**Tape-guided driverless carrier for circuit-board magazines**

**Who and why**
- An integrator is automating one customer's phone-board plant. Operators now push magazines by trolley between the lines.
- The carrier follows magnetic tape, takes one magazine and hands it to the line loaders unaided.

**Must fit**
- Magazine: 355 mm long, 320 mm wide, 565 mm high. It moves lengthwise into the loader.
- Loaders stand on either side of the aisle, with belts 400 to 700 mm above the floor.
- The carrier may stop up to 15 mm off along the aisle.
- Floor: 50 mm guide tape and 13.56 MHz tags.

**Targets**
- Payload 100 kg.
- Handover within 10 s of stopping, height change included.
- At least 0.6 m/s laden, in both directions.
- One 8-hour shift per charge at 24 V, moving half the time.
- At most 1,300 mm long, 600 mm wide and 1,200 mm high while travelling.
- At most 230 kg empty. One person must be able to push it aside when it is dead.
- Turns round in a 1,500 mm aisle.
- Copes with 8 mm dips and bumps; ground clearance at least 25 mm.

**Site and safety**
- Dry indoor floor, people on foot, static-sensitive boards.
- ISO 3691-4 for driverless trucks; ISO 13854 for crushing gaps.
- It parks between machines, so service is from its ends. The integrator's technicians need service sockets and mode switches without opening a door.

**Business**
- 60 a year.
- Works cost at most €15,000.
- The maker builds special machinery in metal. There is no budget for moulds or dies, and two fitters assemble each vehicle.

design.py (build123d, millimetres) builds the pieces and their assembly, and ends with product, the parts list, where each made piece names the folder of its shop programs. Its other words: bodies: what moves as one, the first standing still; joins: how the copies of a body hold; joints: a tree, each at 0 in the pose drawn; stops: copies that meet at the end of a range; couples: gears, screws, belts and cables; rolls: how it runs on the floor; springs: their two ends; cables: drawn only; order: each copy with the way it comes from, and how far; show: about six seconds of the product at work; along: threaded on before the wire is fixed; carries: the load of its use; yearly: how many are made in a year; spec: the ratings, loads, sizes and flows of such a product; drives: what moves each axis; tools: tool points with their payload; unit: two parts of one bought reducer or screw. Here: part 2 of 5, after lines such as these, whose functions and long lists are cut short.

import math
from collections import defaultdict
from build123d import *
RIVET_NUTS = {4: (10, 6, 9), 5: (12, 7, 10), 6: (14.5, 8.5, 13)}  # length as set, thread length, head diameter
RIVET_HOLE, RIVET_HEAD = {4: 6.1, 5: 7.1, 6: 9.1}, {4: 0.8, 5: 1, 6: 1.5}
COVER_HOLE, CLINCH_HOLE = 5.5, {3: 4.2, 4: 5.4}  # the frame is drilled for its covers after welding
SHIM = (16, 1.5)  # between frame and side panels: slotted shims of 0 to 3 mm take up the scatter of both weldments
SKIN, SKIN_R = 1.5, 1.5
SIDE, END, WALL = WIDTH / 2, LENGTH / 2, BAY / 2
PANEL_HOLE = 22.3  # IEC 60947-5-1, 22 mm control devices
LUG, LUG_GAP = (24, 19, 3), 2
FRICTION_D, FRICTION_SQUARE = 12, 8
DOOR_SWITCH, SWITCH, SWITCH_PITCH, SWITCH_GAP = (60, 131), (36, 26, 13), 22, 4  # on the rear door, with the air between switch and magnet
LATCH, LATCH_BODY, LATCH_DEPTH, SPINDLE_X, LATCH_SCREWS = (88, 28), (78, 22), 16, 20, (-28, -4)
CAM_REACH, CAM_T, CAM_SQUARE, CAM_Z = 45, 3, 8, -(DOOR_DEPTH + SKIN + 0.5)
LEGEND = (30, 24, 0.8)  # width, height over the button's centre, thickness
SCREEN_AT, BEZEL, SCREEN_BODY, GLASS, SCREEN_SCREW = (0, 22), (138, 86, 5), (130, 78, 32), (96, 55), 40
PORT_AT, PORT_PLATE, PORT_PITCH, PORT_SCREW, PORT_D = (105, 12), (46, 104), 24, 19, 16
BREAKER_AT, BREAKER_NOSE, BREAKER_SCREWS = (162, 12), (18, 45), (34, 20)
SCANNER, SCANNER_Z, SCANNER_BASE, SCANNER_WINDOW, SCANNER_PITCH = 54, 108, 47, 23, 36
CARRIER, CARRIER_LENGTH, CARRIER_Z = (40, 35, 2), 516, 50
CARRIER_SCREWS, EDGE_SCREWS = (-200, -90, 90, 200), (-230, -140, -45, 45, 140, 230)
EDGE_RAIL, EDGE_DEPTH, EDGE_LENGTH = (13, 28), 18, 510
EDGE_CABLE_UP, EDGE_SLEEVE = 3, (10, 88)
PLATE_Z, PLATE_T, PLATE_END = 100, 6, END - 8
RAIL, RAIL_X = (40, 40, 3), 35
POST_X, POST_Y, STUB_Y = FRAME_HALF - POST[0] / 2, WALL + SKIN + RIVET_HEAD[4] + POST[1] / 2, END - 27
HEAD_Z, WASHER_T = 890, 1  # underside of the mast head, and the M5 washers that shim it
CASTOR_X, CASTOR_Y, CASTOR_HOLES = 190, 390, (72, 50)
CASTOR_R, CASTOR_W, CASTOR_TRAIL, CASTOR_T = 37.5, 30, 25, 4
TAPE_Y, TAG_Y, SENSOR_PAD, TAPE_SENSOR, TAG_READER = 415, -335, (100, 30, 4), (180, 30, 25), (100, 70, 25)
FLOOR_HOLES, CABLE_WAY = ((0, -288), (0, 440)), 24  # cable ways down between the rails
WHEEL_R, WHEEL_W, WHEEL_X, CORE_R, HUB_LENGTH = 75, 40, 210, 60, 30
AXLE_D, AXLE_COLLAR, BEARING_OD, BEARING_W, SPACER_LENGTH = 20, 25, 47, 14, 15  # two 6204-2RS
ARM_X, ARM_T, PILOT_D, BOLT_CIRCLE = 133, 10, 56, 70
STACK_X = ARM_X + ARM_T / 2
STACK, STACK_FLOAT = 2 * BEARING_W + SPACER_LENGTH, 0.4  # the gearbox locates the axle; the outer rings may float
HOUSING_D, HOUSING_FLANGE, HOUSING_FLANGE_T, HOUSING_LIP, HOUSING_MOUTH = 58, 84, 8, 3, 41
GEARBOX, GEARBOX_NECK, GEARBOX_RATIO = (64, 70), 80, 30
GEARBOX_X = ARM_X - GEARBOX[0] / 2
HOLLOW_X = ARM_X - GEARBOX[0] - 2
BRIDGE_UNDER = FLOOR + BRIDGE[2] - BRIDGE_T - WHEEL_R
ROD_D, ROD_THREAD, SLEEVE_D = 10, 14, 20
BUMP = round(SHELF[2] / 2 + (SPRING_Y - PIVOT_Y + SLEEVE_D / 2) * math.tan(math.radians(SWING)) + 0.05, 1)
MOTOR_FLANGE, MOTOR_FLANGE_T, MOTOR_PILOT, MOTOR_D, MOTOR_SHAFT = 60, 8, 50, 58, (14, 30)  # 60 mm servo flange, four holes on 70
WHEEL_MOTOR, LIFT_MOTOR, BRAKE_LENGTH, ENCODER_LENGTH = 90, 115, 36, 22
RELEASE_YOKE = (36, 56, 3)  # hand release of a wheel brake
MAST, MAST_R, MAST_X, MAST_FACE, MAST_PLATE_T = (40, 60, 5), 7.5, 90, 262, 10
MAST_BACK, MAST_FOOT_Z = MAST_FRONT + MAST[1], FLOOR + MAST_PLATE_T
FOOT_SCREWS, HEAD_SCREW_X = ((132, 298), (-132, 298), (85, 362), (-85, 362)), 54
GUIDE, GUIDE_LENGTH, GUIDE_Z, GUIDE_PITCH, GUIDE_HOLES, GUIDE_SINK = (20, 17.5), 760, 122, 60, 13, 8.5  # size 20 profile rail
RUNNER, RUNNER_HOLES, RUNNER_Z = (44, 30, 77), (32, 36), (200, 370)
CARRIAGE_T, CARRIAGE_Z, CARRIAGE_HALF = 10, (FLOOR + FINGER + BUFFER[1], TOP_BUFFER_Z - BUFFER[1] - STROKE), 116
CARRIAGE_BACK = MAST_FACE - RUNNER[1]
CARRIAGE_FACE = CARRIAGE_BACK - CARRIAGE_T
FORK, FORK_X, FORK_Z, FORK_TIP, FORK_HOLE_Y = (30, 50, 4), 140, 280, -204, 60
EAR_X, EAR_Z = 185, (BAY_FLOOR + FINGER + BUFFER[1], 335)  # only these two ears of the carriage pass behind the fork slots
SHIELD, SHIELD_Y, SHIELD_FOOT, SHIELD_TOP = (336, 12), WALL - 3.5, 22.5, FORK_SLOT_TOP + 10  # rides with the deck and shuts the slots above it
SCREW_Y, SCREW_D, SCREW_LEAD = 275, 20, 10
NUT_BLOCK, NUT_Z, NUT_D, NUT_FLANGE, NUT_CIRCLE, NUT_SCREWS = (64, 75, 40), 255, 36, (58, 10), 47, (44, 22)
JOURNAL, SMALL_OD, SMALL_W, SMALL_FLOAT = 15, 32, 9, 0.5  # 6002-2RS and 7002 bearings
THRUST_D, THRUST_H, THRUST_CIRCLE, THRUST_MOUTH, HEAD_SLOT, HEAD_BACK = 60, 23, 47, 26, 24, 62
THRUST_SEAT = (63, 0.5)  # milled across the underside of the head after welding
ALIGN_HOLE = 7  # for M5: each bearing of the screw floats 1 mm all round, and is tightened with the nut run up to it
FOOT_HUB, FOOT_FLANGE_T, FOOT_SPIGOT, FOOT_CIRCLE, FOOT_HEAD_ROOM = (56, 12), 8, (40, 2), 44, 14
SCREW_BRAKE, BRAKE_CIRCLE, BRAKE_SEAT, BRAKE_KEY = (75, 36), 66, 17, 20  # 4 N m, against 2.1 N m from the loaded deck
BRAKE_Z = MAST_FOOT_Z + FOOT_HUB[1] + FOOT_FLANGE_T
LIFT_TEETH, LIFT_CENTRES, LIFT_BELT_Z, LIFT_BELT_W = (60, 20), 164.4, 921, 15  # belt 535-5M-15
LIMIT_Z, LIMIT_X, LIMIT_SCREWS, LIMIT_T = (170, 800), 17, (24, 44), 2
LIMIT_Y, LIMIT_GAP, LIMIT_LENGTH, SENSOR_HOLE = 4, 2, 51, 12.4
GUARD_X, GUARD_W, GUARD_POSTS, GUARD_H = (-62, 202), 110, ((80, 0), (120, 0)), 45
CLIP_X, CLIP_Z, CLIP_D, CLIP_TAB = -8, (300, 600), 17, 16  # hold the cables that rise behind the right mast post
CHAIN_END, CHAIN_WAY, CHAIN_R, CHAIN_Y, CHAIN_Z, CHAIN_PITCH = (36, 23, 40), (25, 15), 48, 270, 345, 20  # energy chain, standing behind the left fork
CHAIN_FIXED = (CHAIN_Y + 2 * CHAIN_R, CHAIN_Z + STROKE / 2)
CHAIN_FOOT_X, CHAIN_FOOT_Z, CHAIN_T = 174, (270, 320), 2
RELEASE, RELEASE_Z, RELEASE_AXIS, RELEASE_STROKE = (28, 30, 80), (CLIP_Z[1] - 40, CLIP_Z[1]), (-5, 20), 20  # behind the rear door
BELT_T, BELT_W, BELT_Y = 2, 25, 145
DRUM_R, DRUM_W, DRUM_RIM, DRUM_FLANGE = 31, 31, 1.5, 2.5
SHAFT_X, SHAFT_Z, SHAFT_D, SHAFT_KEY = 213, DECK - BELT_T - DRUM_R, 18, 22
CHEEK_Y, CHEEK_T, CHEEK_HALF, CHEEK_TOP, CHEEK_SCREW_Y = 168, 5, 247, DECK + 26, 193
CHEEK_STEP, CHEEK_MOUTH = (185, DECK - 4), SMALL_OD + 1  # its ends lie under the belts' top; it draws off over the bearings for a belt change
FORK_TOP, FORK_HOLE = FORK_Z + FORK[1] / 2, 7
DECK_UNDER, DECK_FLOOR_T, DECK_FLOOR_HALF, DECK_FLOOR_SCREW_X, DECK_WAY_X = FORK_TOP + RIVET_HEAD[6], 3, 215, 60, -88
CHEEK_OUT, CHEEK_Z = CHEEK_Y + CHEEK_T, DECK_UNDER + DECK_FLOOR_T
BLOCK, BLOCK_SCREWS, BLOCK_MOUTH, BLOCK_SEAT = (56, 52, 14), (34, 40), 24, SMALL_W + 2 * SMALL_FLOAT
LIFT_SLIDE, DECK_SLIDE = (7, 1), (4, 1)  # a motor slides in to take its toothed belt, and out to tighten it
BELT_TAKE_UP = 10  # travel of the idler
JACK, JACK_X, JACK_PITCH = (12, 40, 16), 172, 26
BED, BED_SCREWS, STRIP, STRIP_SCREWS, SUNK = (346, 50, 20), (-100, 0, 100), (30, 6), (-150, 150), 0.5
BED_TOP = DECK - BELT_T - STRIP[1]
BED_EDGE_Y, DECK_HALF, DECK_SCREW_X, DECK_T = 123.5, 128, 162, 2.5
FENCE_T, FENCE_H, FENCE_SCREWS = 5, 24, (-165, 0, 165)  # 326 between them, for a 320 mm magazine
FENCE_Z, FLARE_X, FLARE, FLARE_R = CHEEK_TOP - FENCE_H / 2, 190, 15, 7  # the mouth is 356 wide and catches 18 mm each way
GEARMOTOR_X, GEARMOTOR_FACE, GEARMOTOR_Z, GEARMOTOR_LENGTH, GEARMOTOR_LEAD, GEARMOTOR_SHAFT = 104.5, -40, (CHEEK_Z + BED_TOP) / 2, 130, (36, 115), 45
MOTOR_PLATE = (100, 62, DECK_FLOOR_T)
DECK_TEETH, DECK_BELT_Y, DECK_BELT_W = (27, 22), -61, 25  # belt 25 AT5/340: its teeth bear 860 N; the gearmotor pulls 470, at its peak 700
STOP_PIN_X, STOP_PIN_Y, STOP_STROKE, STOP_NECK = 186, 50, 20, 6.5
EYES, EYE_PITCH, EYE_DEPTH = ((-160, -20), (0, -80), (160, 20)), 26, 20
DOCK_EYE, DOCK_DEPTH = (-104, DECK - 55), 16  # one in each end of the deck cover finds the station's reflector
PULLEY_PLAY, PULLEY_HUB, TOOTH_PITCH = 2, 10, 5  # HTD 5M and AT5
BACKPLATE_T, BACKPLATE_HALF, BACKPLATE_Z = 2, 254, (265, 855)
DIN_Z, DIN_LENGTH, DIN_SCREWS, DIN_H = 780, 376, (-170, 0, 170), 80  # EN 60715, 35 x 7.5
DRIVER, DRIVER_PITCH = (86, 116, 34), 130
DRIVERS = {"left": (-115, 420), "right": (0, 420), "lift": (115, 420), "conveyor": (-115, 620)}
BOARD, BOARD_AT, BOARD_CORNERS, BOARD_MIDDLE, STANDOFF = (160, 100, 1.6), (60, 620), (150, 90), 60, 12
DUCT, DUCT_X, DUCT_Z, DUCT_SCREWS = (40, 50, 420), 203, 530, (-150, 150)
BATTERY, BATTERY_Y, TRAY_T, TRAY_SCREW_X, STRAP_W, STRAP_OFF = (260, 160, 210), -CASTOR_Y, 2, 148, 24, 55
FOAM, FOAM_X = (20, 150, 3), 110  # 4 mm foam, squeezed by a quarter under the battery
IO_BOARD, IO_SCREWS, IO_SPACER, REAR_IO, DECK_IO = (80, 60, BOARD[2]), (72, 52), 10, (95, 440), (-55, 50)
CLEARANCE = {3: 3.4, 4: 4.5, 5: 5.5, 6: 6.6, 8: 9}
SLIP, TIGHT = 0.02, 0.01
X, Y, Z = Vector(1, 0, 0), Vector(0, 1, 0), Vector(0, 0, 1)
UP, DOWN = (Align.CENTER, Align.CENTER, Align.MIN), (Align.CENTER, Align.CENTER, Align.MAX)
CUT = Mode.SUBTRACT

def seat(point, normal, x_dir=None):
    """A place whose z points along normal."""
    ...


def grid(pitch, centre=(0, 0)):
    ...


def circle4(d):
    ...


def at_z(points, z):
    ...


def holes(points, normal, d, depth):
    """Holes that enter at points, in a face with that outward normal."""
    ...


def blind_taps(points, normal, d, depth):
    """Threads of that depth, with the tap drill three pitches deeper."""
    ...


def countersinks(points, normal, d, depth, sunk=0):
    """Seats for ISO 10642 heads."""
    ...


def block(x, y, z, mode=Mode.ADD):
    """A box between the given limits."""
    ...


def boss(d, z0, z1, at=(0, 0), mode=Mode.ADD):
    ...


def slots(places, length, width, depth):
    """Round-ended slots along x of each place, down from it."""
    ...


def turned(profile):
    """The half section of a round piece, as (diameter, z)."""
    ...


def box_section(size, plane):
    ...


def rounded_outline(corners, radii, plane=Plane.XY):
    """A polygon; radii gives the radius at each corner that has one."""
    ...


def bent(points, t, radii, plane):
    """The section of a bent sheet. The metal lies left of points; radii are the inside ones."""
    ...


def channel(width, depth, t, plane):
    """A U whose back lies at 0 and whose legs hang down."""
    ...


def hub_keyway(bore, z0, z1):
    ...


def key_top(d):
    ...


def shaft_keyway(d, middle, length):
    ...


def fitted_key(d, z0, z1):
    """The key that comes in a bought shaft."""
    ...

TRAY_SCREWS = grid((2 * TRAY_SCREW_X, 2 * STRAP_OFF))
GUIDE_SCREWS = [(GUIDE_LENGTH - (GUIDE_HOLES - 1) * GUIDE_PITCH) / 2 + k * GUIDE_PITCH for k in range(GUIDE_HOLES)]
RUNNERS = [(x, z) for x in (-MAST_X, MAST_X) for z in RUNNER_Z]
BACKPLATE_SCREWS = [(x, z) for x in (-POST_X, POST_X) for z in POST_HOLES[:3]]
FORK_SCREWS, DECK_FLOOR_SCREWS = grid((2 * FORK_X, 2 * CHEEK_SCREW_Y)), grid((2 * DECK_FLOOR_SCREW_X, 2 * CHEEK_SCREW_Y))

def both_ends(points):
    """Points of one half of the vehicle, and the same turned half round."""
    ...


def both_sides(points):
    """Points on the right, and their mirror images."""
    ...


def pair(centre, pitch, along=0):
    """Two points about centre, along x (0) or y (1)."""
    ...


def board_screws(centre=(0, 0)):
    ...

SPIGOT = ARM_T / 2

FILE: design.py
def motor_slots(motor, t, slide):
    """A 60 mm motor flange slides in them to tension its belt, which leaves toward -x of the place motor."""
    middle, travel = motor * Pos((slide[1] - slide[0]) / 2, 0, t), sum(slide)
    slots([middle], MOTOR_PILOT + 0.4 + travel, MOTOR_PILOT + 0.4, t)
    slots([middle * Pos(*p) for p in circle4(BOLT_CIRCLE)], CLEARANCE[5] + travel, CLEARANCE[5], t)


def make_mast_head():
    """Notched over the rails for the runners, and slotted from behind for the ball screw."""
    t, tongue, notch, back = MAST_PLATE_T, POST_Y - SCREW_Y - 12, MAST_FACE - SCREW_Y, HEAD_BACK
    inner, outer, far = MAST_X - RUNNER[0] / 2 - 2, MAST_X + RUNNER[0] / 2 + 2, LIFT_CENTRES + 40
    corners = [(-outer - 4, notch), (-inner, notch), (-inner, tongue), (inner, tongue), (inner, notch), (outer, notch), (outer, -38), (far, -38), (far, back), (-outer - 4, back)]
    with BuildPart() as head:
        extrude(rounded_outline(corners, [4, 2, 8, 8, 2, 2, 6, 8, 8, 8]), amount=t)
        slots([seat((0, back, t), Z, Y)], 2 * back + HEAD_SLOT, HEAD_SLOT, t)
        block((-THRUST_SEAT[0] / 2, THRUST_SEAT[0] / 2), (tongue, back), (0, THRUST_SEAT[1]), CUT)
        motor_slots(Pos(LIFT_CENTRES, 0), t, LIFT_SLIDE)
        holes(at_z([*circle4(THRUST_CIRCLE), *GUARD_POSTS], t), Z, 5, t)
        holes(at_z(pair((0, POST_Y - SCREW_Y), 2 * HEAD_SCREW_X), t), Z, CLEARANCE[5], t)
    return head.part


def make_belt_guard():
    """A pan over the lift belt; the origin is on its top, over the ball screw."""
    (near, far), corner = GUARD_X, SKIN + SKIN_R
    with BuildPart() as guard:
        middle = Pos((near + far) / 2, 0)
        extrude(channel(far - near, GUARD_H, SKIN, Plane(middle * Plane.XZ.location)), amount=GUARD_W / 2 - corner, both=True)
        extrude(channel(GUARD_W, GUARD_H, SKIN, Plane(middle * Plane.YZ.location)), amount=(far - near) / 2 - corner, both=True)
        holes(at_z(GUARD_POSTS, 0), Z, CLEARANCE[5], SKIN)
    return guard.part


def make_carriage_plate():
    """y is the height over the floor with the lift down; z points into the bay. The back is faced after the forks are welded on."""
    t, (low, high) = CARRIAGE_T, CARRIAGE_Z
    half = [(CARRIAGE_HALF, low), (CARRIAGE_HALF, EAR_Z[0]), (EAR_X, EAR_Z[0]), (EAR_X, EAR_Z[1]), (CARRIAGE_HALF, EAR_Z[1]), (CARRIAGE_HALF, high)]
    with BuildPart() as plate:
        extrude(rounded_outline(both_sides(half), [6] * 12), amount=t)
        with BuildSketch():
            with Locations((0, 203), (0, 355)):
                RectangleRounded(80, 64, 12)
        extrude(amount=t, mode=CUT)
        holes(at_z([p for runner in RUNNERS for p in grid(RUNNER_HOLES, runner)], t), Z, CLEARANCE[5], t)
        holes(at_z(grid(NUT_SCREWS, (0, NUT_Z + NUT_BLOCK[2] / 2)), t), Z, CLEARANCE[6], t)
        holes([(-FORK_X, FORK_Z, t)], Z, CABLE_WAY, t)  # into the left fork
        holes([(-CHAIN_FOOT_X, y, t) for y in CHAIN_FOOT_Z], Z, 4, t)
    return plate.part


def make_lift_fork():
    w, h, wall = FORK
    with BuildPart() as fork:
        extrude(box_section(FORK, Plane.XZ.offset(-CARRIAGE_FACE)), amount=CARRIAGE_FACE - FORK_TIP)
        holes([(0, y, h / 2) for y in (-CHEEK_SCREW_Y, CHEEK_SCREW_Y)], Z, RIVET_HOLE[6], wall)
        holes([(w / 2, FORK_HOLE_Y, 0)], X, CABLE_WAY, wall)
    return fork.part


def make_nut_block():
    w, d, h = NUT_BLOCK
    face = CARRIAGE_BACK - SCREW_Y
    with BuildPart() as part:
        block((-w / 2, w / 2), (face, face + d), (0, h))
        holes([(0, 0, h)], Z, NUT_D, h)
        chamfer(part.edges().filter_by(GeomType.CIRCLE).sort_by(Axis.Z)[0], 0.6)
        blind_taps(at_z(circle4(NUT_CIRCLE), 0), -Z, 6, 12)
        blind_taps([(x, face, z) for x, z in grid(NUT_SCREWS, (0, h / 2))], -Y, 6, 12)
    return part.part


THRUST_HOUSING = [(THRUST_MOUTH, -THRUST_H), (THRUST_D - 2, -THRUST_H), (THRUST_D, 1 - THRUST_H), (THRUST_D, -0.5), (THRUST_D - 1, 0), (SMALL_OD + 1, 0), (SMALL_OD, -0.5),
                  (SMALL_OD, -2 * SMALL_W), (THRUST_MOUTH, -2 * SMALL_W)]


def make_thrust_housing():
    with BuildPart() as housing:
        revolve(turned(THRUST_HOUSING), Axis.Z)
        holes(at_z(circle4(THRUST_CIRCLE), 0), Z, ALIGN_HOLE, THRUST_H)
    return housing.part


FOOT_TOP = BRAKE_Z - MAST_FOOT_Z
FOOT_HOUSING = [(SMALL_OD + 1, 0), (FOOT_HUB[0] - 1, 0), (FOOT_HUB[0], 0.5), FOOT_HUB, (SCREW_BRAKE[0], FOOT_HUB[1]), (SCREW_BRAKE[0], FOOT_TOP), (FOOT_SPIGOT[0] - SLIP, FOOT_TOP),
                (FOOT_SPIGOT[0] - SLIP, FOOT_TOP + FOOT_SPIGOT[1] - 0.5), (FOOT_SPIGOT[0] - SLIP - 1, FOOT_TOP + FOOT_SPIGOT[1]), (BLOCK_MOUTH, FOOT_TOP + FOOT_SPIGOT[1]),
                (BLOCK_MOUTH, BLOCK_SEAT), (SMALL_OD, BLOCK_SEAT), (SMALL_OD, 0.5)]


def make_foot_housing():
    """Holds the floating bearing of the ball screw, and centres the screw's own brake."""
    with BuildPart() as housing:
        revolve(turned(FOOT_HOUSING), Axis.Z)
        blind_taps(at_z(circle4(FOOT_CIRCLE), 0), -Z, 5, 11)
        holes(at_z(circle4(BRAKE_CIRCLE), FOOT_TOP), Z, CLEARANCE[4], FOOT_FLANGE_T)
    return housing.part


def make_chain_guide():
    """Screwed to the left mast post; it backs the standing run of the energy chain and carries the cables below it."""
    side, back = -MAST_X - MAST[0] / 2, CHAIN_FIXED[0] + CHAIN_END[1] / 2
    low, high = LIMIT_Z[0] - 13, LIMIT_Z[1] + 13
    with BuildPart() as guide:
        section = [(side, MAST_FACE + LIMIT_SCREWS[0] - 8), (side, back + SKIN), (-FORK_X - CHAIN_END[0] / 2 - 4, back + SKIN)]
        extrude(bent(section, SKIN, [SKIN_R], Plane.XY.offset(low)), amount=high - low)
        holes([(side, MAST_FACE + y, z) for y in LIMIT_SCREWS for z in LIMIT_Z], X, CLEARANCE[4], SKIN)
        holes([(x, back, z) for x, z in pair((-FORK_X, CHAIN_FIXED[1]), CHAIN_PITCH, 1)], -Y, CLEARANCE[4], SKIN)
    return guide.part


def make_chain_bracket():
    """On the back of the carriage's left ear; it carries the moving end of the energy chain."""
    t, side, low = CHAIN_T, -FORK_X - CHAIN_END[0] / 2, CHAIN_FOOT_Z[0] - 10
    with BuildPart() as bracket:
        section = [(-EAR_X, CARRIAGE_BACK), (side, CARRIAGE_BACK), (side, CHAIN_Y + CHAIN_END[1] / 2)]
        extrude(bent(section, t, [t], Plane.XY.offset(low)), amount=CHAIN_Z + CHAIN_END[2] / 2 - low)
        holes([(-CHAIN_FOOT_X, CARRIAGE_BACK, z) for z in CHAIN_FOOT_Z], -Y, CLEARANCE[4], t)
        holes([(side, y, z) for y, z in pair((CHAIN_Y, CHAIN_Z), CHAIN_PITCH, 1)], X, CLEARANCE[4], t)
    return bracket.part


def make_slot_shield():
    """The origin is under its back, which faces the rear bay wall; the foot lies under the fork screws."""
    (width, flange), corner, height = SHIELD, SKIN + SKIN_R, SHIELD_TOP - CHEEK_Z - CHEEK_T
    with BuildPart() as shield:
        extrude(channel(width, flange, SKIN, Plane.XY.offset(corner)), amount=height - corner)
        extrude(bent([(-SHIELD_FOOT, 0), (0, 0), (0, height)], SKIN, [SKIN_R], Plane.YZ), amount=width / 2 - corner, both=True)
        holes([(x, y - SHIELD_Y, SKIN) for x, y in [*FORK_SCREWS, *DECK_FLOOR_SCREWS] if y > 0], Z, FORK_HOLE, SKIN)  # the inner two clear the tips of the deck floor's screws
    return shield.part


def make_limit_bracket():
    """The origin is on the inner side of the right mast post, level with the rail seat."""
    t = LIMIT_T
    with BuildPart() as bracket:
        extrude(bent([(-LIMIT_X - 11, LIMIT_Y), (0, LIMIT_Y), (0, LIMIT_SCREWS[1] + 8)], t, [t], Plane.XY), amount=13, both=True)
        holes([(-LIMIT_X, LIMIT_Y, 0)], -Y, SENSOR_HOLE, t)
        holes([(0, y, 0) for y in LIMIT_SCREWS], X, CLEARANCE[4], t)
    return bracket.part


# ================================================================ conveyor
def make_deck_floor():
    """Ties the two cheeks and shuts the drive in from below; its corners are cut away under the drums."""
    t, tongue = DECK_FLOOR_T, CHEEK_HALF - DECK_T - 1.5
    half = [(DECK_FLOOR_HALF, FORK_TIP), (DECK_FLOOR_HALF, -DECK_HALF), (tongue, -DECK_HALF), (tongue, DECK_HALF), (DECK_FLOOR_HALF, DECK_HALF), (DECK_FLOOR_HALF, -FORK_TIP)]
    with BuildPart() as floor:
        extrude(rounded_outline(both_ends(half), [3] * 12), amount=t)
        holes(at_z(FORK_SCREWS, t), Z, FORK_HOLE, t)
        holes(at_z(DECK_FLOOR_SCREWS, t), Z, CLEARANCE[5], t)
        holes([(DECK_WAY_X, FORK_HOLE_Y, t)], Z, CABLE_WAY, t)
    return floor.part


def make_motor_plate():
    """Stands on the deck floor, welded at both ends; the origin is on the gearmotor's axis."""
    w, h, t = MOTOR_PLATE
    foot = CHEEK_Z - GEARMOTOR_Z
    with BuildPart() as plate:
        extrude(rounded_outline([(-w / 2, foot), (w / 2, foot), (w / 2, foot + h), (-w / 2, foot + h)], [0, 0, 6, 6]), amount=t)
        motor_slots(Rot(0, 0, 180), t, DECK_SLIDE)
    return plate.part


def make_conveyor_cheek():
    """The origin is under its inner face; the foot points along +y."""
    t, screw_y = CHEEK_T, CHEEK_SCREW_Y - CHEEK_Y
    with BuildPart() as cheek:
        extrude(bent([(0, CHEEK_TOP - CHEEK_Z), (0, 0), (-FORK_TIP - CHEEK_Y, 0)], t, [t], Plane.YZ), amount=CHEEK_HALF, both=True)
        for k in (-1, 1):
            block((k * CHEEK_STEP[0], k * CHEEK_HALF), (0, t), (CHEEK_STEP[1] - CHEEK_Z, CHEEK_TOP - CHEEK_Z), CUT)
            block((k * DECK_FLOOR_HALF, k * CHEEK_HALF), (screw_y - 2, -FORK_TIP - CHEEK_Y), (0, t), CUT)  # passes the light curtain
        shafts = pair((0, SHAFT_Z - CHEEK_Z), 2 * SHAFT_X)
        slots([seat((x, t, z), Y) for x, z in shafts], CHEEK_MOUTH + BELT_TAKE_UP, CHEEK_MOUTH, t)
        holes([(x, t, z) for x, z in grid((2 * JACK_X, JACK_PITCH), (0, SHAFT_Z - CHEEK_Z))], Y, 4, t)
        holes([(x, t, z) for shaft in shafts for x, z in grid(BLOCK_SCREWS, shaft)], Y, 5, t)
        holes([(x, t, FENCE_Z - CHEEK_Z) for x in FENCE_SCREWS], Y, 4, t)
        holes([(x, t, BED_TOP - BED[2] / 2 - CHEEK_Z) for x in BED_SCREWS], Y, CLEARANCE[6], t)
        holes([(x, screw_y, t) for x in (-FORK_X, FORK_X)], Z, FORK_HOLE, t)
        holes([(x, screw_y, t) for x in (-DECK_FLOOR_SCREW_X, DECK_FLOOR_SCREW_X)], Z, 5, t)
    return cheek.part


def make_bearing_block():
    """Slotted, so that the idler shaft can be drawn out to tension the belts. The bearing floats in its H7 seat."""
    t = BLOCK[2]
    with BuildPart() as part:
        with BuildSketch():
            RectangleRounded(*BLOCK[:2], 4)
        extrude(amount=t)
        holes([(0, 0, 0)], -Z, SMALL_OD, BLOCK_SEAT)
        chamfer(part.edges().filter_by(GeomType.CIRCLE).group_by(Axis.Z)[0].sort_by(SortBy.RADIUS)[-1], 0.5)
        holes([(0, 0, t)], Z, BLOCK_MOUTH, t)
        slots([Pos(x, y, t) for x, y in grid(BLOCK_SCREWS)], CLEARANCE[5] + BELT_TAKE_UP, CLEARANCE[5], t)
    return part.part


def make_jack_block():
    """Its screw pushes an idler block out, to tension and track the belt: 280 N for the rated load."""
    w, _, t = JACK
    with BuildPart() as part:
        Box(*JACK, align=UP)
        holes(at_z(pair((0, 0), JACK_PITCH, 1), t), Z, CLEARANCE[4], t)
        holes([(w / 2, 0, t / 2)], X, 6, w)
    return part.part


SHOULDER_Y = CHEEK_OUT + SMALL_FLOAT
SHAFT_HALF = SHOULDER_Y + SMALL_W + 1
SHAFT_END = [(SHAFT_D, SHOULDER_Y), (JOURNAL + TIGHT, SHOULDER_Y), (JOURNAL + TIGHT, SHAFT_HALF - 0.5), (JOURNAL + TIGHT - 1, SHAFT_HALF), (0, SHAFT_HALF)]
IDLER_KEYS = (-BELT_Y, BELT_Y)
DRIVE_KEYS = (*IDLER_KEYS, DECK_BELT_Y + 13)


def conveyor_shaft(keys):
    with BuildPart() as shaft:
        revolve(turned([(d, -z) for d, z in SHAFT_END[::-1]] + SHAFT_END), Axis.Z)
        for middle in keys:
            shaft_keyway(SHAFT_D, middle, SHAFT_KEY)
    return shaft.part


def make_drive_shaft():
    return conveyor_shaft(DRIVE_KEYS)


def make_idler_shaft():
    return conveyor_shaft(IDLER_KEYS)


DRUM_END = [(2 * DRUM_R, DRUM_W / 2 - DRUM_FLANGE), (2 * (DRUM_R + DRUM_RIM), DRUM_W / 2 - DRUM_FLANGE), (2 * (DRUM_R + DRUM_RIM), DRUM_W / 2), (SHAFT_D + 1, DRUM_W / 2),
            (SHAFT_D, DRUM_W / 2 - 0.5)]


def make_belt_drum():
    """The belt seat is knurled."""
    with BuildPart() as drum:
        revolve(turned([(d, -z) for d, z in DRUM_END[::-1]] + DRUM_END), Axis.Z)
        hub_keyway(SHAFT_D, -DRUM_W / 2, DRUM_W / 2)
        holes([(DRUM_R, 0, 0)], X, 5, DRUM_R - SHAFT_D / 2)
    return drum.part


def make_belt_bed():
    """The origin is on its top edge at the cheek, which stands at +y."""
    length, width, height = BED
    edge = BED_EDGE_Y - CHEEK_Y
    with BuildPart() as bed:
        block((-length / 2, length / 2), (-width, 0), (-height, 0))
        blind_taps([(x, 0, -height / 2) for x in BED_SCREWS], Y, 6, 14)
        blind_taps([(x, BELT_Y - CHEEK_Y, 0) for x in STRIP_SCREWS] + [(x, edge, 0) for x in (-DECK_SCREW_X, DECK_SCREW_X)], Z, 4, 12)
    return bed.part


def make_wear_strip():
    with BuildPart() as strip:
        Box(BED[0], *STRIP, align=UP)
        countersinks([(x, 0, STRIP[1]) for x in STRIP_SCREWS], Z, 4, STRIP[1], SUNK)
    return strip.part


def make_load_fence():
    """Flared at both ends, over the ends of the cheek, to lead the magazine in; z points away from the cheek."""
    t, flare = FENCE_T, (CHEEK_HALF - FLARE_X) * math.tan(math.radians(FLARE))
    with BuildPart() as fence:
        extrude(bent([(-CHEEK_HALF, -flare), (-FLARE_X, 0), (FLARE_X, 0), (CHEEK_HALF, -flare)], t, [FLARE_R] * 2, Plane.XZ), amount=FENCE_H / 2, both=True)
        countersinks([(x, 0, t) for x in FENCE_SCREWS], Z, 4, t, SUNK / 2)
    return fence.part


def make_deck_cover():
    with BuildPart() as cover:
        extrude(channel(2 * CHEEK_HALF, BED_TOP + DECK_T - DECK_UNDER, DECK_T, Plane.XZ), amount=DECK_HALF, both=True)
        holes(at_z(grid((2 * DECK_SCREW_X, 2 * BED_EDGE_Y)), 0), Z, CLEARANCE[4], DECK_T)
        holes(at_z(grid(IO_SCREWS, DECK_IO), 0), Z, CLINCH_HOLE[3], DECK_T)
        holes(at_z(pair((0, STOP_PIN_Y), 2 * STOP_PIN_X), 0), Z, PORT_D + 0.3, DECK_T)
        holes(at_z([p for eye in EYES for p in pair(eye, EYE_PITCH, 1)], 0), Z, CLEARANCE[3], DECK_T)
        slots([seat((*eye, 0), Z, Y) for eye in EYES], 16, 8, DECK_T)
        for k in (-1, 1):
            eye = (DOCK_EYE[0], DOCK_EYE[1] - BED_TOP - DECK_T)
            holes([(k * CHEEK_HALF, *p) for p in pair(eye, EYE_PITCH)], X * k, CLEARANCE[3], DECK_T)
            slots([seat((k * CHEEK_HALF, *eye), X * k)], 16, 8, DECK_T)
    return cover.part


# ================================================================ electrics
BACKPLATE_NUTS = ([(x, DIN_Z) for x in DIN_SCREWS] + [p for at in DRIVERS.values() for p in pair(at, DRIVER_PITCH, 1)]
                  + [(x, DUCT_Z + y) for x in (-DUCT_X, DUCT_X) for y in DUCT_SCREWS])


def make_backplate():
    """y is the height over the floor; the parts stand on z = 0."""
    t, (low, high) = BACKPLATE_T, BACKPLATE_Z
    with BuildPart() as plate:
        with BuildSketch():
            with Locations((0, (low + high) / 2)):
                RectangleRounded(2 * BACKPLATE_HALF, high - low, 5)
        extrude(amount=-t)
        holes(at_z(BACKPLATE_SCREWS, 0), Z, COVER_HOLE, t)
        holes(at_z(BACKPLATE_NUTS, 0), Z, CLINCH_HOLE[4], t)
        holes(at_z(board_screws(BOARD_AT), 0), Z, CLINCH_HOLE[3], t)
    return plate.part


def bare_board(size, screws):
    with BuildPart() as board:
        Box(*size, align=UP)
        holes(at_z(screws, size[2]), Z, 3.2, size[2])
    return board.part


def make_control_board():
    return bare_board(BOARD, board_screws())


def make_io_board():
    return bare_board(IO_BOARD, grid(IO_SCREWS))


def make_battery_tray():
    t, half = TRAY_T, BATTERY[1] / 2 + 2 * TRAY_T + 0.5
    with BuildPart() as tray:
        extrude(bent([(-half, 30), (-half, 0), (half, 0), (half, 30)], t, [t, t], Plane.YZ), amount=TRAY_SCREW_X + 20, both=True)
        holes(at_z(TRAY_SCREWS, t), Z, CLEARANCE[6], t)
        holes(at_z(grid((2 * CASTOR_X - CASTOR_HOLES[0], CASTOR_HOLES[1])), t), Z, 10, t)  # room for the tips of the castor screws
    return tray.part


def make_battery_strap():
    t, x, h, tip = TRAY_T, BATTERY[0] / 2 + TRAY_T, BATTERY[2] + FOAM[2], TRAY_SCREW_X + 12
    with BuildPart() as strap:
        extrude(bent([(-tip, 0), (-x, 0), (-x, h), (x, h), (x, 0), (tip, 0)], t, [t] * 4, Plane.XZ), amount=STRAP_W / 2, both=True)
        holes(at_z(pair((0, 0), 2 * TRAY_SCREW_X), t), Z, CLEARANCE[6], t)
    return strap.part


# ================================================================ standard parts
def thread_size(standard):
    """Diameter and length from a name such as ISO4762 M5x16."""
    return [int(n) for n in standard.split(" M")[1].split("x")]


def hexagon(across, z0, z1, mode=Mode.ADD):
    with BuildSketch(Plane.XY.offset(z0)) as section:
        RegularPolygon(across / 2, 6, major_radius=False)
    extrude(section.sketch, amount=z1 - z0, mode=mode)


def make_screw(standard):
    (d, length), kind = thread_size(standard), standard.split()[0]
    tip = [(0, -length), (d - 0.8, -length), (d, 0.4 - length)]
    key = {3: 2, 4: 2.5, 5: 3, 6: 4, 8: 5}[d]
    if kind == "ISO4762":
        head = {3: 5.5, 4: 7, 5: 8.5, 6: 10, 8: 13}[d]
        top, key, profile = d, {3: 2.5, 4: 3, 5: 4, 6: 5, 8: 6}[d], [(d, 0), (head, 0), (head, 0.9 * d), (head - 0.2 * d, d)]
    elif kind == "ISO7380":
        head = {3: 5.7, 4: 7.6, 5: 9.5, 6: 10.5}[d]
        top, profile = 0.55 * d, [(d, 0), (head, 0), (head, 0.08 * d), (0.85 * head, 0.27 * d), (0.48 * head, 0.55 * d)]
    elif kind == "ISO10642":
        top, profile = 0, [(d, -0.62 * d), (2.24 * d, 0)]
    else:
        top, key, profile = 0, d / 2, [(d, 0)]
    with BuildPart() as screw:
        revolve(turned(tip + profile + [(0, top)]), Axis.Z)
        hexagon(key, top - 0.45 * d, top, CUT)
    return screw.part


def make_hex_bolt(standard):
    d, length = thread_size(standard)
    across, high = {5: (8, 3.5), 6: (10, 4)}[d]
    with BuildPart() as bolt:
        revolve(turned([(0, -length), (d - 1.2, -length), (d, 0.6 - length), (d, 0), (0, 0)]), Axis.Z)
        hexagon(across, 0, high)
    return bolt.part


def make_slotted_shim():
    """Open toward +x, so that it is pushed in round its screw."""
    size, t = SHIM
    with BuildPart() as shim:
        Box(size, size, t, align=UP)
        slots([Pos(size / 2, 0, t)], size + CLEARANCE[4], CLEARANCE[4], t)
    return shim.part


def make_lock_nut(standard):
    d = thread_size(standard)[0]
    across, high, collar = {4: (7, 3.2, 1.8), 5: (8, 4.7, 1.5), 8: (13, 6.8, 2.4)}[d]
    with BuildPart() as nut:
        hexagon(across, 0, high)
        boss(across - 1, high, high + collar)
        boss(d, 0, high + collar, mode=CUT)
    return nut.part


def ring(bore, d, height):
    with BuildPart() as part:
        boss(d, 0, height)
        boss(bore, 0, height, mode=CUT)
    return part.part


def make_inner_ring(bore, d, width):
    with BuildPart() as part:
        boss(bore + 0.32 * (d - bore), 0, width)
        boss(bore, 0, width, mode=CUT)
        chamfer(part.edges().filter_by(GeomType.CIRCLE).group_by(SortBy.RADIUS)[0], 0.45)
    return part.part


def make_outer_ring(bore, d, width):
    """With its balls and seals."""
    with BuildPart() as part:
        boss(d, 0, width)
        chamfer(part.edges().filter_by(GeomType.CIRCLE), 0.45)
        boss(bore + 0.32 * (d - bore) + 0.1, 0, width, mode=CUT)
        for z in (0, width - 0.3):
            boss(d - 0.32 * (d - bore), z, z + 0.3, mode=CUT)
    return part.part


def make_hinge_clip():
    with BuildPart() as clip:
        with BuildSketch():
            Circle(4.5)
            Circle(2, mode=CUT)
            Polygon((0, -1.6), (5, -1.9), (5, 1.9), (0, 1.6), align=None, mode=CUT)
        extrude(amount=0.7)
    return clip.part


def make_clinch_nut(d):
    body, height = {3: (6.3, 1.5), 4: (7.9, 2)}[d]
    with BuildPart() as nut:
        revolve(turned([(d, -0.9), (CLINCH_HOLE[d], -0.9), (CLINCH_HOLE[d], 0), (body, 0), (body, height), (d, height)]), Axis.Z)
    return nut.part


def make_rivet_nut(d):
    # Its shank swells in the hole; the collar that is upset behind the tube's wall is left out
    (length, thread, head), shank, high = RIVET_NUTS[d], RIVET_HOLE[d] + 0.04, RIVET_HEAD[d]
    with BuildPart() as nut:
        revolve(turned([(d, -length), (shank - 0.6, -length), (shank, 0.6 - length), (shank, 0), (head, 0), (head, high), (d + 0.8, high), (d + 0.8, thread - length), (d, thread - length)]), Axis.Z)
    return nut.part


def make_key(length, width=6):
    with BuildPart() as key:
        with BuildSketch():
            SlotOverall(length, width)
        extrude(amount=width)
    return key.part


def make_ring_nut(d, outside, height):
    with BuildPart() as nut:
        boss(outside, 0, height)
        with PolarLocations(outside / 2, 8):
            Cylinder(1, height, align=UP, mode=CUT)
        boss(d, 0, height, mode=CUT)
    return nut.part


def make_cable_bush(d, length):
    """For a hole of d, with its flange on z = 0."""
    # It holds by a ring of barbs, drawn as a plain press fit
    with BuildPart() as bush:
        revolve(turned([(d - 3, -length), (d - 1, -length), (d + 0.04, 1 - length), (d + 0.04, 0), (d + 4, 0), (d + 4, 1.5), (d - 1.5, 1.5), (d - 3, 0.7)]), Axis.Z)
    return bush.part


def make_cable_sleeve():
    d, length = EDGE_SLEEVE
    with BuildPart() as sleeve:
        boss(d + 0.04, -length, 0)
        boss(d + 4, 0, 1.5)
        boss(d - 2, -length, 1.5, mode=CUT)
    return sleeve.part


def make_cable_clip():
    """A rubber-lined P clip; the origin is under its screw, and the cables run along y."""
    with BuildPart() as clip:
        block((-CLIP_TAB, 6), (-6, 6), (0, 1.5))
        with Locations(seat((-CLIP_TAB, 0, CLIP_D / 2 + 1.5), Y)):
            Cylinder(CLIP_D / 2 + 1.4, 12)
            Cylinder(CLIP_D / 2 - 0.1, 12, mode=CUT)
        holes([(0, 0, 1.5)], Z, CLEARANCE[4], 1.5)
    return clip.part


def make_sensor_nut():
    with BuildPart() as nut:
        hexagon(17, 0, 4)
        boss(12, 0, 4, mode=CUT)
    return nut.part


# ================================================================ bought fittings; z points out of the panel
BARREL = 14


def panel_barrel(d, depth):
    """The threaded barrel and the contact body behind the panel."""
    boss(d, -BARREL, 0)
    boss(d - 3, -depth, -BARREL)


def make_button_body():
    with BuildPart() as body:
        boss(29, 0, 8)
        chamfer(body.edges().sort_by(Axis.Z)[-1], 1.2)
        boss(21, 3, 8, mode=CUT)
        panel_barrel(22, 40)
    return body.part


def make_legend_plate():
    w, h, t = LEGEND
    with BuildPart() as plate:
        extrude(rounded_outline([(-w / 2, -w / 2), (w / 2, -w / 2), (w / 2, h), (-w / 2, h)], [14, 14, 2, 2]), amount=t)
        holes([(0, 0, t)], Z, PANEL_HOLE, t)
    return plate.part


def make_button_cap():
    with BuildPart() as cap:
        boss(20.6, 3, 10)
        fillet(cap.edges().sort_by(Axis.Z)[-1], 1.5)
    return cap.part


def make_stop_body():
    with BuildPart() as body:
        boss(30, 0, 12)
        panel_barrel(22, 40)
    return body.part


def make_stop_mushroom():
    with BuildPart() as head:
        revolve(turned([(0, 12), (30, 12), (32, 17), (38, 20), (38, 28), (0, 28)]), Axis.Z)
        fillet(head.edges().filter_by(GeomType.CIRCLE).sort_by(Axis.Z)[-1], 3)
    return head.part


def make_beacon_base():
    with BuildPart() as base:
        boss(46, 0, 14)
        panel_barrel(22, 24)
    return base.part


def make_beacon_lens():
    with BuildPart() as lens:
        boss(48, 14, 47)
        fillet(lens.edges().sort_by(Axis.Z)[-1], 7)
        boss(42, 14, 40, mode=CUT)
    return lens.part


def make_antenna():
    with BuildPart() as puck:
        boss(46, 0, 14)
        fillet(puck.edges().sort_by(Axis.Z)[-1], 8)
        panel_barrel(22, 20)
    return puck.part


def make_charge_socket():
    """Two power and two pilot contacts, all female and sunk in the insulator."""
    with BuildPart() as socket:
        boss(32, 0, 3)
        boss(26, 3, 10)
        holes(at_z(pair((0, 0), 11), 10), Z, 4.5, 16)
        holes(at_z(pair((0, 0), 12, 1), 10), Z, 2, 16)
        panel_barrel(22, 30)
    return socket.part


def make_charge_cap():
    with BuildPart() as cap:
        boss(30, 3, 13)
        fillet(cap.edges().sort_by(Axis.Z)[-1], 2)
        block((-5, 5), (-22, 0), (10, 13))
        boss(26, 3, 10, mode=CUT)
    return cap.part


def make_door_switch():
    """Switch and magnet have the same case, which hangs under z = 0."""
    with BuildPart() as case:
        Box(*SWITCH, align=DOWN)
        holes(at_z(pair((0, 0), SWITCH_PITCH), 0), Z, 4, 9)
    return case.part


def make_service_socket():
    with BuildPart() as socket:
        with BuildSketch():
            RectangleRounded(26, 20, 2)
        extrude(amount=5)
        panel_barrel(PORT_D, 26)
        block((-6, 6), (-4, 4), (-4, 5), CUT)
    return socket.part


def make_mode_switch():
    with BuildPart() as switch:
        boss(19, 0, 2.5)
        boss(10, 2.5, 5)
        with Locations(seat((0, 0, 3), (0, -0.45, 1))):
            Cone(2.2, 3.2, 15, align=UP)
        panel_barrel(PORT_D, 26)
    return switch.part


def make_screen_case():
    w, h, depth = SCREEN_BODY
    with BuildPart() as case:
        with BuildSketch():
            RectangleRounded(*BEZEL[:2], 3)
        extrude(amount=BEZEL[2])
        chamfer(case.edges().group_by(Axis.Z)[-1], 1.5)
        with Locations((0, 0, BEZEL[2])):
            Box(*GLASS, 2, align=DOWN, mode=CUT)
        Box(w, h, depth, align=DOWN)
        block((-16, 16), (20, 32), (-depth - 6, -depth))  # D-sub socket
        holes(at_z(pair((0, 0), 2 * SCREEN_SCREW), -depth), -Z, 4, 9)
    return case.part


def make_screen_glass():
    with BuildPart() as glass:
        with Locations((0, 0, BEZEL[2] - 2)):
            Box(*GLASS, 1.2, align=UP)
    return glass.part


def make_breaker_body():
    w, h = BREAKER_NOSE
    with BuildPart() as body:
        block((-w / 2, w / 2), (-h / 2, h / 2), (-SKIN, 4))
        block((-6, 6), (-13, 13), (2, 4), CUT)
        block((-22, 22), (-17, 17), (-SKIN - 6, -SKIN))
        block((-w / 2, w / 2), (-40, 40), (-56, -SKIN))
        holes(at_z(grid(BREAKER_SCREWS), -SKIN), Z, 3, 6)
        with Locations(seat((0, 0, -4), X)):
            Cylinder(8, 12, mode=CUT)
    return body.part


def make_breaker_lever():
    with BuildPart() as lever:
        extrude(rounded_outline([(-12, 2), (12, 2), (12, 5), (1, 7), (-3, 15), (-9, 14), (-12, 5)], [0, 0, 0, 0, 1.5, 1.5, 0], Plane.YZ), amount=6, both=True)
        with Locations(seat((0, 0, -4), X)):
            Cylinder(8, 12)
    return lever.part


def make_latch_body():
    with BuildPart() as body:
        with BuildSketch():
            SlotOverall(*LATCH)
        extrude(amount=3)
        chamfer(body.edges().group_by(Axis.Z)[-1], 1.2)
        with BuildSketch():
            SlotOverall(*LATCH_BODY)
        extrude(amount=-LATCH_DEPTH)
        boss(11, 1.5, 3, (-35, 0), CUT)  # thumb recess
        boss(12.1, -LATCH_DEPTH, 3, (SPINDLE_X, 0), CUT)
        with BuildSketch(Plane.XY.offset(-8)):  # the quarter turn of the stop dog
            with Locations((SPINDLE_X, 0)):
                Circle(9.5)
            with Locations((SPINDLE_X - 1.5, -1.5)):
                Rectangle(12, 12, align=(Align.MIN, Align.MIN), mode=Mode.INTERSECT)
        extrude(amount=4, mode=CUT)
        holes([(x, 0, -LATCH_DEPTH) for x in LATCH_SCREWS], -Z, 4, 9)
    return body.part

def make_latch_handle():
    """The origin is on its spindle."""
    with BuildPart() as handle:
        with BuildSketch(Plane.XY.offset(3.05)):
            with Locations((2 - SPINDLE_X, 0)):
                SlotOverall(60, 18)
        extrude(amount=3)
        chamfer(handle.edges().group_by(Axis.Z)[-1], 1)
        boss(12, CAM_Z, 7)
        block((-3.5, 3.5), (-0.7, 0.7), (4, 7), CUT)  # key slot
        block((0, 9), (-1.5, 1.5), (-7.9, -4.1))
        block((-CAM_SQUARE / 2, CAM_SQUARE / 2), (-CAM_SQUARE / 2, CAM_SQUARE / 2), (CAM_Z - CAM_T + 0.2, CAM_Z))
        holes([(0, 0, CAM_Z - CAM_T)], -Z, 5, 12)
    return handle.part


def make_friction_pivot_case():
    """The origin is on the door's flange; z points to the lug, in which its knurled neck is pressed."""
    with BuildPart() as case:
        boss(FRICTION_D + 0.08, 0.6, LUG_GAP + LUG[2])
        boss(16, LUG_GAP + LUG[2], 24)
        boss(9.6, 0.6, 22, mode=CUT)
    return case.part


def make_friction_pivot_shaft():
    with BuildPart() as shaft:
        boss(9.55, 0, 22)
        Box(FRICTION_SQUARE, FRICTION_SQUARE, 5, align=DOWN)
    return shaft.part


def make_scanner_base():
    with BuildPart() as base:
        with BuildSketch():
            RectangleRounded(SCANNER, SCANNER, 5)
        extrude(amount=SCANNER_BASE)
        block((-12, 12), (-SCANNER / 2, 1 - SCANNER / 2), (10, 23), CUT)
        holes(at_z(pair((0, 0), SCANNER_PITCH), 0), -Z, 4, 8)
    return base.part


def make_scanner_display():
    with BuildPart() as display:
        block((-12, 12), (-SCANNER / 2, 1 - SCANNER / 2), (10, 23))
    return display.part


def make_scanner_window():
    with BuildPart() as window:
        with Locations((0, 0, SCANNER_BASE)):
            Cone(SCANNER / 2 - 2, SCANNER / 2, SCANNER_WINDOW, align=UP)
    return window.part


def make_scanner_cap():
    with BuildPart() as cap:
        boss(SCANNER, SCANNER_BASE + SCANNER_WINDOW, SCANNER_BASE + SCANNER_WINDOW + 6)
        fillet(cap.edges().sort_by(Axis.Z)[-1], 3)
    return cap.part


def make_edge_rail():
    depth, height = EDGE_RAIL
    with BuildPart() as rail:
        Box(EDGE_LENGTH, height, depth, align=UP)
        block((-SIDE, SIDE), (2 - height / 2, height / 2 - 2), (2, depth - 1.5), CUT)
        block((-SIDE, SIDE), (2.8 - height / 2, height / 2 - 2.8), (2, depth), CUT)
        holes([(x, 0, 2) for x in EDGE_SCREWS], Z, CLEARANCE[4], 2)
        holes([(0, EDGE_CABLE_UP, 2)], Z, EDGE_SLEEVE[0], 2)
    return rail.part


def make_safety_edge():
    """A hollow rubber profile whose barbed foot snaps into the rail."""
    (depth, height), tip = EDGE_RAIL, EDGE_RAIL[0] + EDGE_DEPTH
    half = [(height / 2 - 4, 6), (height / 2 - 2.1, depth - 1.5), (height / 2 - 2.8, depth - 1.5), (height / 2 - 2.8, depth), (height / 2, depth), (height / 2, tip)]
    with BuildPart() as edge:
        extrude(rounded_outline(half + [(-y, z) for y, z in half[::-1]], [0] * 5 + [9, 9] + [0] * 5, Plane.YZ), amount=EDGE_LENGTH / 2, both=True)
        with Locations((0, 0, depth + EDGE_DEPTH / 2 - 1)):
            Box(EDGE_LENGTH - 6, height - 9, EDGE_DEPTH - 8, mode=CUT)
    return edge.part


def make_carrier_plug():
    # Its sprung ribs are drawn as one plain spigot
    w, h, wall = CARRIER
    with BuildPart() as plug:
        with BuildSketch():
            RectangleRounded(w, h, 2 * wall)
        extrude(amount=2)
        with BuildSketch():
            RectangleRounded(w - 2 * wall, h - 2 * wall, wall)
            Rectangle(w - 4 * wall, h - 4 * wall, mode=CUT)
        extrude(amount=-12)
    return plug.part


# ================================================================ bought running gear
def make_castor_plate():
    with BuildPart() as plate:
        with BuildSketch():
            RectangleRounded(CASTOR_HOLES[0] + 20, CASTOR_HOLES[1] + 20, 8)
        extrude(amount=-CASTOR_T)
        boss(16, -20, -CASTOR_T)
        boss(26, -23, -20)
        holes(at_z(grid(CASTOR_HOLES), 0), Z, CLEARANCE[6], CASTOR_T)
    return plate.part


def make_castor_fork():
    axle, half = CASTOR_R - PLATE_Z, CASTOR_W / 2 + 1
    with BuildPart() as fork:
        boss(60, -19.95, -CASTOR_T - 0.05)
        leg = [(-21, -19), (21, -19), (CASTOR_TRAIL + 14, axle - 10), (CASTOR_TRAIL - 8, axle - 10)]
        for offset in (half, -half - 3):
            extrude(rounded_outline(leg, [0, 0, 8, 8], Plane.YZ.offset(offset)), amount=3)
        with Locations(seat((0, CASTOR_TRAIL, axle), X)):
            Cylinder(5, 2 * half + 10)
        boss(16.1, -20, 0, mode=CUT)
    return fork.part


def make_castor_wheel():
    r, half = CASTOR_R, CASTOR_W / 2
    side = [(10.1, half + 0.9), (22, half + 0.9), (22, half - 4), (2 * r - 22, half - 4), (2 * r - 20, half), (2 * r, half)]
    with BuildPart() as wheel:
        revolve(turned([(d, -z) for d, z in side] + side[::-1]), Axis.Z)
        fillet(wheel.edges().filter_by(GeomType.CIRCLE).group_by(SortBy.RADIUS)[-1], 4)
    return wheel.part


def make_tyre():
    with BuildPart() as tyre:
        boss(2 * WHEEL_R, 0, WHEEL_W)
        fillet(tyre.edges().filter_by(GeomType.CIRCLE), 4)
        boss(2 * CORE_R - 0.06, 0, WHEEL_W, mode=CUT)
    return tyre.part


CROWN_D = 58


def make_gearbox_case():
    """The origin is where the axes cross; the axle runs along z and the motor stands toward -y."""
    (thick, square), neck = GEARBOX, GEARBOX_NECK
    with BuildPart() as case:
        with BuildSketch():
            RectangleRounded(square, square, 8)
        extrude(amount=thick / 2, both=True)
        boss(PILOT_D - SLIP, thick / 2, thick / 2 + SPIGOT - STACK_FLOAT)
        with Locations(seat((0, -neck, 0), Y)):
            Cylinder(MOTOR_D / 2, neck - square / 2 + 1, align=UP)
            Box(MOTOR_FLANGE, MOTOR_FLANGE, 14, align=UP)
        boss(28.1, -thick / 2, thick / 2 + SPIGOT, mode=CUT)
        boss(HOUSING_MOUTH, thick / 2 + SPIGOT - 2, thick / 2 + SPIGOT, mode=CUT)  # lip seal
        holes([(0, -neck, 0)], -Y, MOTOR_PILOT, 4)
        holes([(0, -neck, 0)], -Y, 24.1, neck)
        boss(CROWN_D + 0.2, -20.05, -11.95, mode=CUT)
        with Locations(seat((0, 40 - neck, 0), Y)):
            Cylinder(20.05, 14.1, mode=CUT)
        holes(at_z(circle4(BOLT_CIRCLE), thick / 2), Z, 5, 15)
        holes([(x, -neck, z) for x, z in circle4(BOLT_CIRCLE)], -Y, 5, 14)
    return case.part


def make_gearbox_output():
    with BuildPart() as hollow:
        boss(28, HOLLOW_X - GEARBOX_X, STACK_X - GEARBOX_X)
        boss(CROWN_D, -20, -12.05)  # crown wheel
        boss(AXLE_D, -50, 50, mode=CUT)
        hub_keyway(AXLE_D, -50, 50)
    return hollow.part


def make_gearbox_input():
    """In the motor's coordinates."""
    with BuildPart() as sleeve:
        boss(24, 4, GEARBOX_NECK - 14.2)
        boss(40, 33, 47)  # planetary stage
        boss(MOTOR_SHAFT[0], 4, MOTOR_SHAFT[1] + 2, mode=CUT)
        hub_keyway(MOTOR_SHAFT[0], 4, MOTOR_SHAFT[1] + 2)
    return sleeve.part


def make_motor_stator(length):
    """The flange lies on z = 0 and the shaft points up; the plugs stand toward +y."""
    with BuildPart() as stator:
        with BuildSketch():
            RectangleRounded(MOTOR_FLANGE, MOTOR_FLANGE, 3)
        extrude(amount=-MOTOR_FLANGE_T)
        boss(MOTOR_PILOT - SLIP, 0, 3)
        boss(MOTOR_D, -length, -MOTOR_FLANGE_T)
        block((-9, 9), (0, 40), (-length + 4, -length + 24))
        boss(30.6, -length + 10, -14, mode=CUT)
        boss(MOTOR_SHAFT[0] + 0.1, -length, 3, mode=CUT)
        holes(at_z(circle4(BOLT_CIRCLE), 0), Z, CLEARANCE[5], MOTOR_FLANGE_T)
    return stator.part


def make_motor_rotor(length):
    d, out = MOTOR_SHAFT
    with BuildPart() as rotor:
        boss(d, -length, out)
        boss(30, -length + 10.05, -14.05)
        boss(8, -length - BRAKE_LENGTH - ENCODER_LENGTH + 6, -length)
        fitted_key(d, 8, out - 2)
    return rotor.part


def motor_tail(d, length, depth):
    with BuildPart() as tail:
        boss(d, -length, 0)
        chamfer(tail.edges().sort_by(Axis.Z)[0], 1.5)
        block((-7, 7), (0, 36), (-length / 2 - 6, -length / 2 + 6))
        boss(8.1, -depth, 0, mode=CUT)
        boss(MOTOR_SHAFT[0] + 2, -0.5, 0, mode=CUT)
    return tail.part


def make_motor_brake():
    return motor_tail(MOTOR_D, BRAKE_LENGTH, BRAKE_LENGTH)


def make_wheel_motor_brake():
    # The yoke of its hand release tilts 3 degrees; it is drawn fixed
    width, height, t = RELEASE_YOKE
    z = (2 - BRAKE_LENGTH, 2 + t - BRAKE_LENGTH)
    with BuildPart() as brake:
        add(make_motor_brake())
        block((-width / 2, width / 2), (10, height), z)
        block((8 - width / 2, width / 2 - 8), (MOTOR_D / 2 + 1, height - 8), z, CUT)
    return brake.part


def make_release_body():
    """Lies on y = 0; the two Bowden cables and the lead of its switch leave the lower end."""
    w, d, h = RELEASE
    with BuildPart() as body:
        block((-w / 2, w / 2), (0, d), (-h / 2, h / 2))
        boss(14.1, -20, 10 + RELEASE_STROKE, RELEASE_AXIS, CUT)
        boss(8.1, 0, h / 2, RELEASE_AXIS, CUT)
        holes([(x, d, z) for x, z in pair((CLIP_X + CLIP_TAB, 0), RELEASE_Z[1] - RELEASE_Z[0], 1)], Y, CLEARANCE[4], d)
    return body.part


def make_release_knob():
    """Pulled up, it stays in a detent with both wheel brakes open."""
    top = RELEASE[2] / 2 + 28
    with BuildPart() as knob:
        with Locations(seat((RELEASE_AXIS[0], RELEASE_AXIS[1] - 10, top), Y)):
            Cylinder(7, 60, align=UP)
        fillet(knob.edges().filter_by(GeomType.CIRCLE), 3)
        boss(8, 10, top, RELEASE_AXIS)
        boss(14, -20, 10, RELEASE_AXIS)
    return knob.part


def make_motor_encoder():
    return motor_tail(MOTOR_D - 8, ENCODER_LENGTH, ENCODER_LENGTH - 4)


def make_bump_sleeve():
    return ring(ROD_D - 0.4, SLEEVE_D, BRIDGE_UNDER - BUMP)


def make_drag_strap():
    with BuildPart() as strap:
        block((-10, 10), (RAIL[1] / 2 - PLATE_Z, 10), (0, 3))
        holes([(0, 0, 3)], Z, CLEARANCE[5], 3)
    return strap.part


def under_sensor(size):
    with BuildPart() as sensor:
        with BuildSketch():
            RectangleRounded(*size[:2], 4)
        extrude(amount=-size[2])
        holes(at_z(pair((0, 0), 2 * RAIL_X), 0), Z, CLEARANCE[5], size[2])
        holes(at_z(pair((0, 0), 2 * RAIL_X), -size[2]), -Z, 10, 6)
    return sensor.part


def make_tape_sensor():
    return under_sensor(TAPE_SENSOR)


def make_tag_reader():
    return under_sensor(TAG_READER)


# ================================================================ bought lift and conveyor parts
def guide_section(play):
    """The waisted section of the rail, which stands on y = 0 and rises toward -y."""
    w, h = GUIDE[0] / 2 + play, GUIDE[1] + play
    half = [(w, 0), (w, -7), (w - 2.5, -9.5), (w - 2.5, -11), (w, -13.5), (w, 1.5 - h), (w - 1.5, -h)]
    return rounded_outline(half + [(-x, y) for x, y in half[::-1]], [])


def make_guide_rail():
    with BuildPart() as rail:
        extrude(guide_section(0), amount=GUIDE_LENGTH)
        holes([(0, -GUIDE[1], z) for z in GUIDE_SCREWS], -Y, 6, GUIDE[1])
        holes([(0, -GUIDE[1], z) for z in GUIDE_SCREWS], -Y, 9.5, GUIDE_SINK)
    return rail.part


def make_guide_runner():
    w, h, length = RUNNER
    with BuildPart() as runner:
        block((-w / 2, w / 2), (-h, -4.6), (-26, 26))
        block((1 - w / 2, w / 2 - 1), (1 - h, -4.6), (-length / 2, length / 2))  # end caps with wipers
        extrude(guide_section(0.04), amount=length, both=True, mode=CUT)
        holes([(x, -h, z) for x, z in grid(RUNNER_HOLES)], -Y, 5, 8)
    return runner.part


def pulley_half(belt_width):
    """Half the width over the flanges."""
    return (belt_width + PULLEY_PLAY) / 2 + 1


def pulley_screw(belt_width):
    return pulley_half(belt_width) + PULLEY_HUB / 2


THRUST_TOP = HEAD_Z + THRUST_SEAT[1]
THRUST_Z = THRUST_TOP - 2 * SMALL_W
SCREW_NUT, SCREW_SPACER = (22, 8), MAST_PLATE_T + 1
PULLEY_SEAT = LIFT_BELT_Z - pulley_half(LIFT_BELT_W)
SCREW_TOP = LIFT_BELT_Z + pulley_half(LIFT_BELT_W) + PULLEY_HUB
SCREW_KEY, BRAKE_KEY_Z = (SCREW_TOP - 12, 20), BRAKE_Z + SCREW_BRAKE[1] / 2


def make_ball_screw():
    """z is the height over the floor."""
    shoulder, thread = MAST_FOOT_Z + SMALL_FLOAT + SMALL_W, BRAKE_Z + SCREW_BRAKE[1] + 4
    with BuildPart() as screw:
        boss(JOURNAL + TIGHT, MAST_FOOT_Z + 1, shoulder)
        boss(BRAKE_SEAT, shoulder, thread)
        boss(SCREW_D, thread, THRUST_Z)
        boss(JOURNAL, THRUST_Z, PULLEY_SEAT)
        boss(12, PULLEY_SEAT, SCREW_TOP)
        shaft_keyway(12, *SCREW_KEY)
        shaft_keyway(BRAKE_SEAT, BRAKE_KEY_Z, BRAKE_KEY)
    return screw.part


def make_screw_brake_body():
    """Stands on z = 0; the plug points along +y."""
    d, h = SCREW_BRAKE
    with BuildPart() as body:
        boss(d, 0, h)
        chamfer(body.edges().sort_by(Axis.Z)[-1], 1.5)
        block((-7, 7), (0, d / 2 + 6), (h / 2 - 6, h / 2 + 6))
        boss(FOOT_SPIGOT[0], 0, FOOT_SPIGOT[1] + 0.5, mode=CUT)
        boss(28.1, 0, h, mode=CUT)
        boss(56.2, 6.95, 12.05, mode=CUT)
        holes(at_z(circle4(BRAKE_CIRCLE), 0), -Z, 4, 10)
    return body.part


def make_screw_brake_hub():
    h = SCREW_BRAKE[1]
    with BuildPart() as hub:
        boss(28, 4, h - 2)
        boss(56, 7, 12)  # friction disc
        boss(BRAKE_SEAT, 0, h, mode=CUT)
        hub_keyway(BRAKE_SEAT, 0, h)
    return hub.part


def chain_end(way):
    """An end link with two threaded inserts in the wall that faces way."""
    with BuildPart() as link:
        Box(*CHAIN_END)
        Box(*CHAIN_WAY, CHAIN_END[2], mode=CUT)
        holes(chain_inserts(way), way, 4, CHAIN_END[1] / 2)
    return link.part


def chain_inserts(way):
    return [way * abs(way.dot(Vector(CHAIN_END)) / 2) + Z * (k * CHAIN_PITCH / 2) for k in (-1, 1)]


def make_chain_fixed_end():
    return chain_end(Y)


def make_chain_moving_end():
    return chain_end(-X)


def make_ball_nut():
    with BuildPart() as nut:
        boss(NUT_FLANGE[0], -NUT_FLANGE[1], 0)
        boss(NUT_D - SLIP, 0, NUT_BLOCK[2] + 6)
        boss(SCREW_D + 0.1, -NUT_FLANGE[1], NUT_BLOCK[2] + 6, mode=CUT)
        holes(at_z(circle4(NUT_CIRCLE), 0), Z, CLEARANCE[6], NUT_FLANGE[1])
    return nut.part


def make_bearing_nut():
    # The set screw and brass pad that lock it are left out
    across, height = SCREW_NUT
    with BuildPart() as nut:
        Box(across, across, height, align=UP)
        chamfer(nut.edges().filter_by(Axis.Z), 2)
        boss(JOURNAL, 0, height, mode=CUT)
    return nut.part


def pulley_radius(teeth):
    return teeth * TOOTH_PITCH / math.pi / 2 - 0.57


def hub_radius(bore):
    return math.ceil(key_top(bore)) + 4.5


def make_toothed_pulley(teeth, bore, belt_width, flanged):
    """The belt runs at z = 0; the hub with its set screw stands toward +z. Only a motor's pulley has flanges, so the belt slides onto the other."""
    r, half = pulley_radius(teeth), pulley_half(belt_width)
    with BuildPart() as pulley:
        with BuildSketch():
            Circle(r)
            with PolarLocations(r - 0.6, teeth):
                Circle(1.55, mode=CUT)
        extrude(amount=half, both=True)
        for z in (-half, half - 1) * flanged:
            boss(2 * r + 5, z, z + 1)
        boss(2 * hub_radius(bore), half, half + PULLEY_HUB)
        boss(bore, -half, half + PULLEY_HUB, mode=CUT)
        hub_keyway(bore, -half, half + PULLEY_HUB)
        holes([(hub_radius(bore), 0, pulley_screw(belt_width))], X, 4, hub_radius(bore))
    return pulley.part


PULLEYS = {"Screw pulley": (LIFT_TEETH[0], 12, LIFT_BELT_W, False), "Motor pulley": (LIFT_TEETH[1], MOTOR_SHAFT[0], LIFT_BELT_W, True),
           "Shaft pulley": (DECK_TEETH[0], SHAFT_D, DECK_BELT_W, False), "Gearmotor pulley": (DECK_TEETH[1], MOTOR_SHAFT[0], DECK_BELT_W, True)}
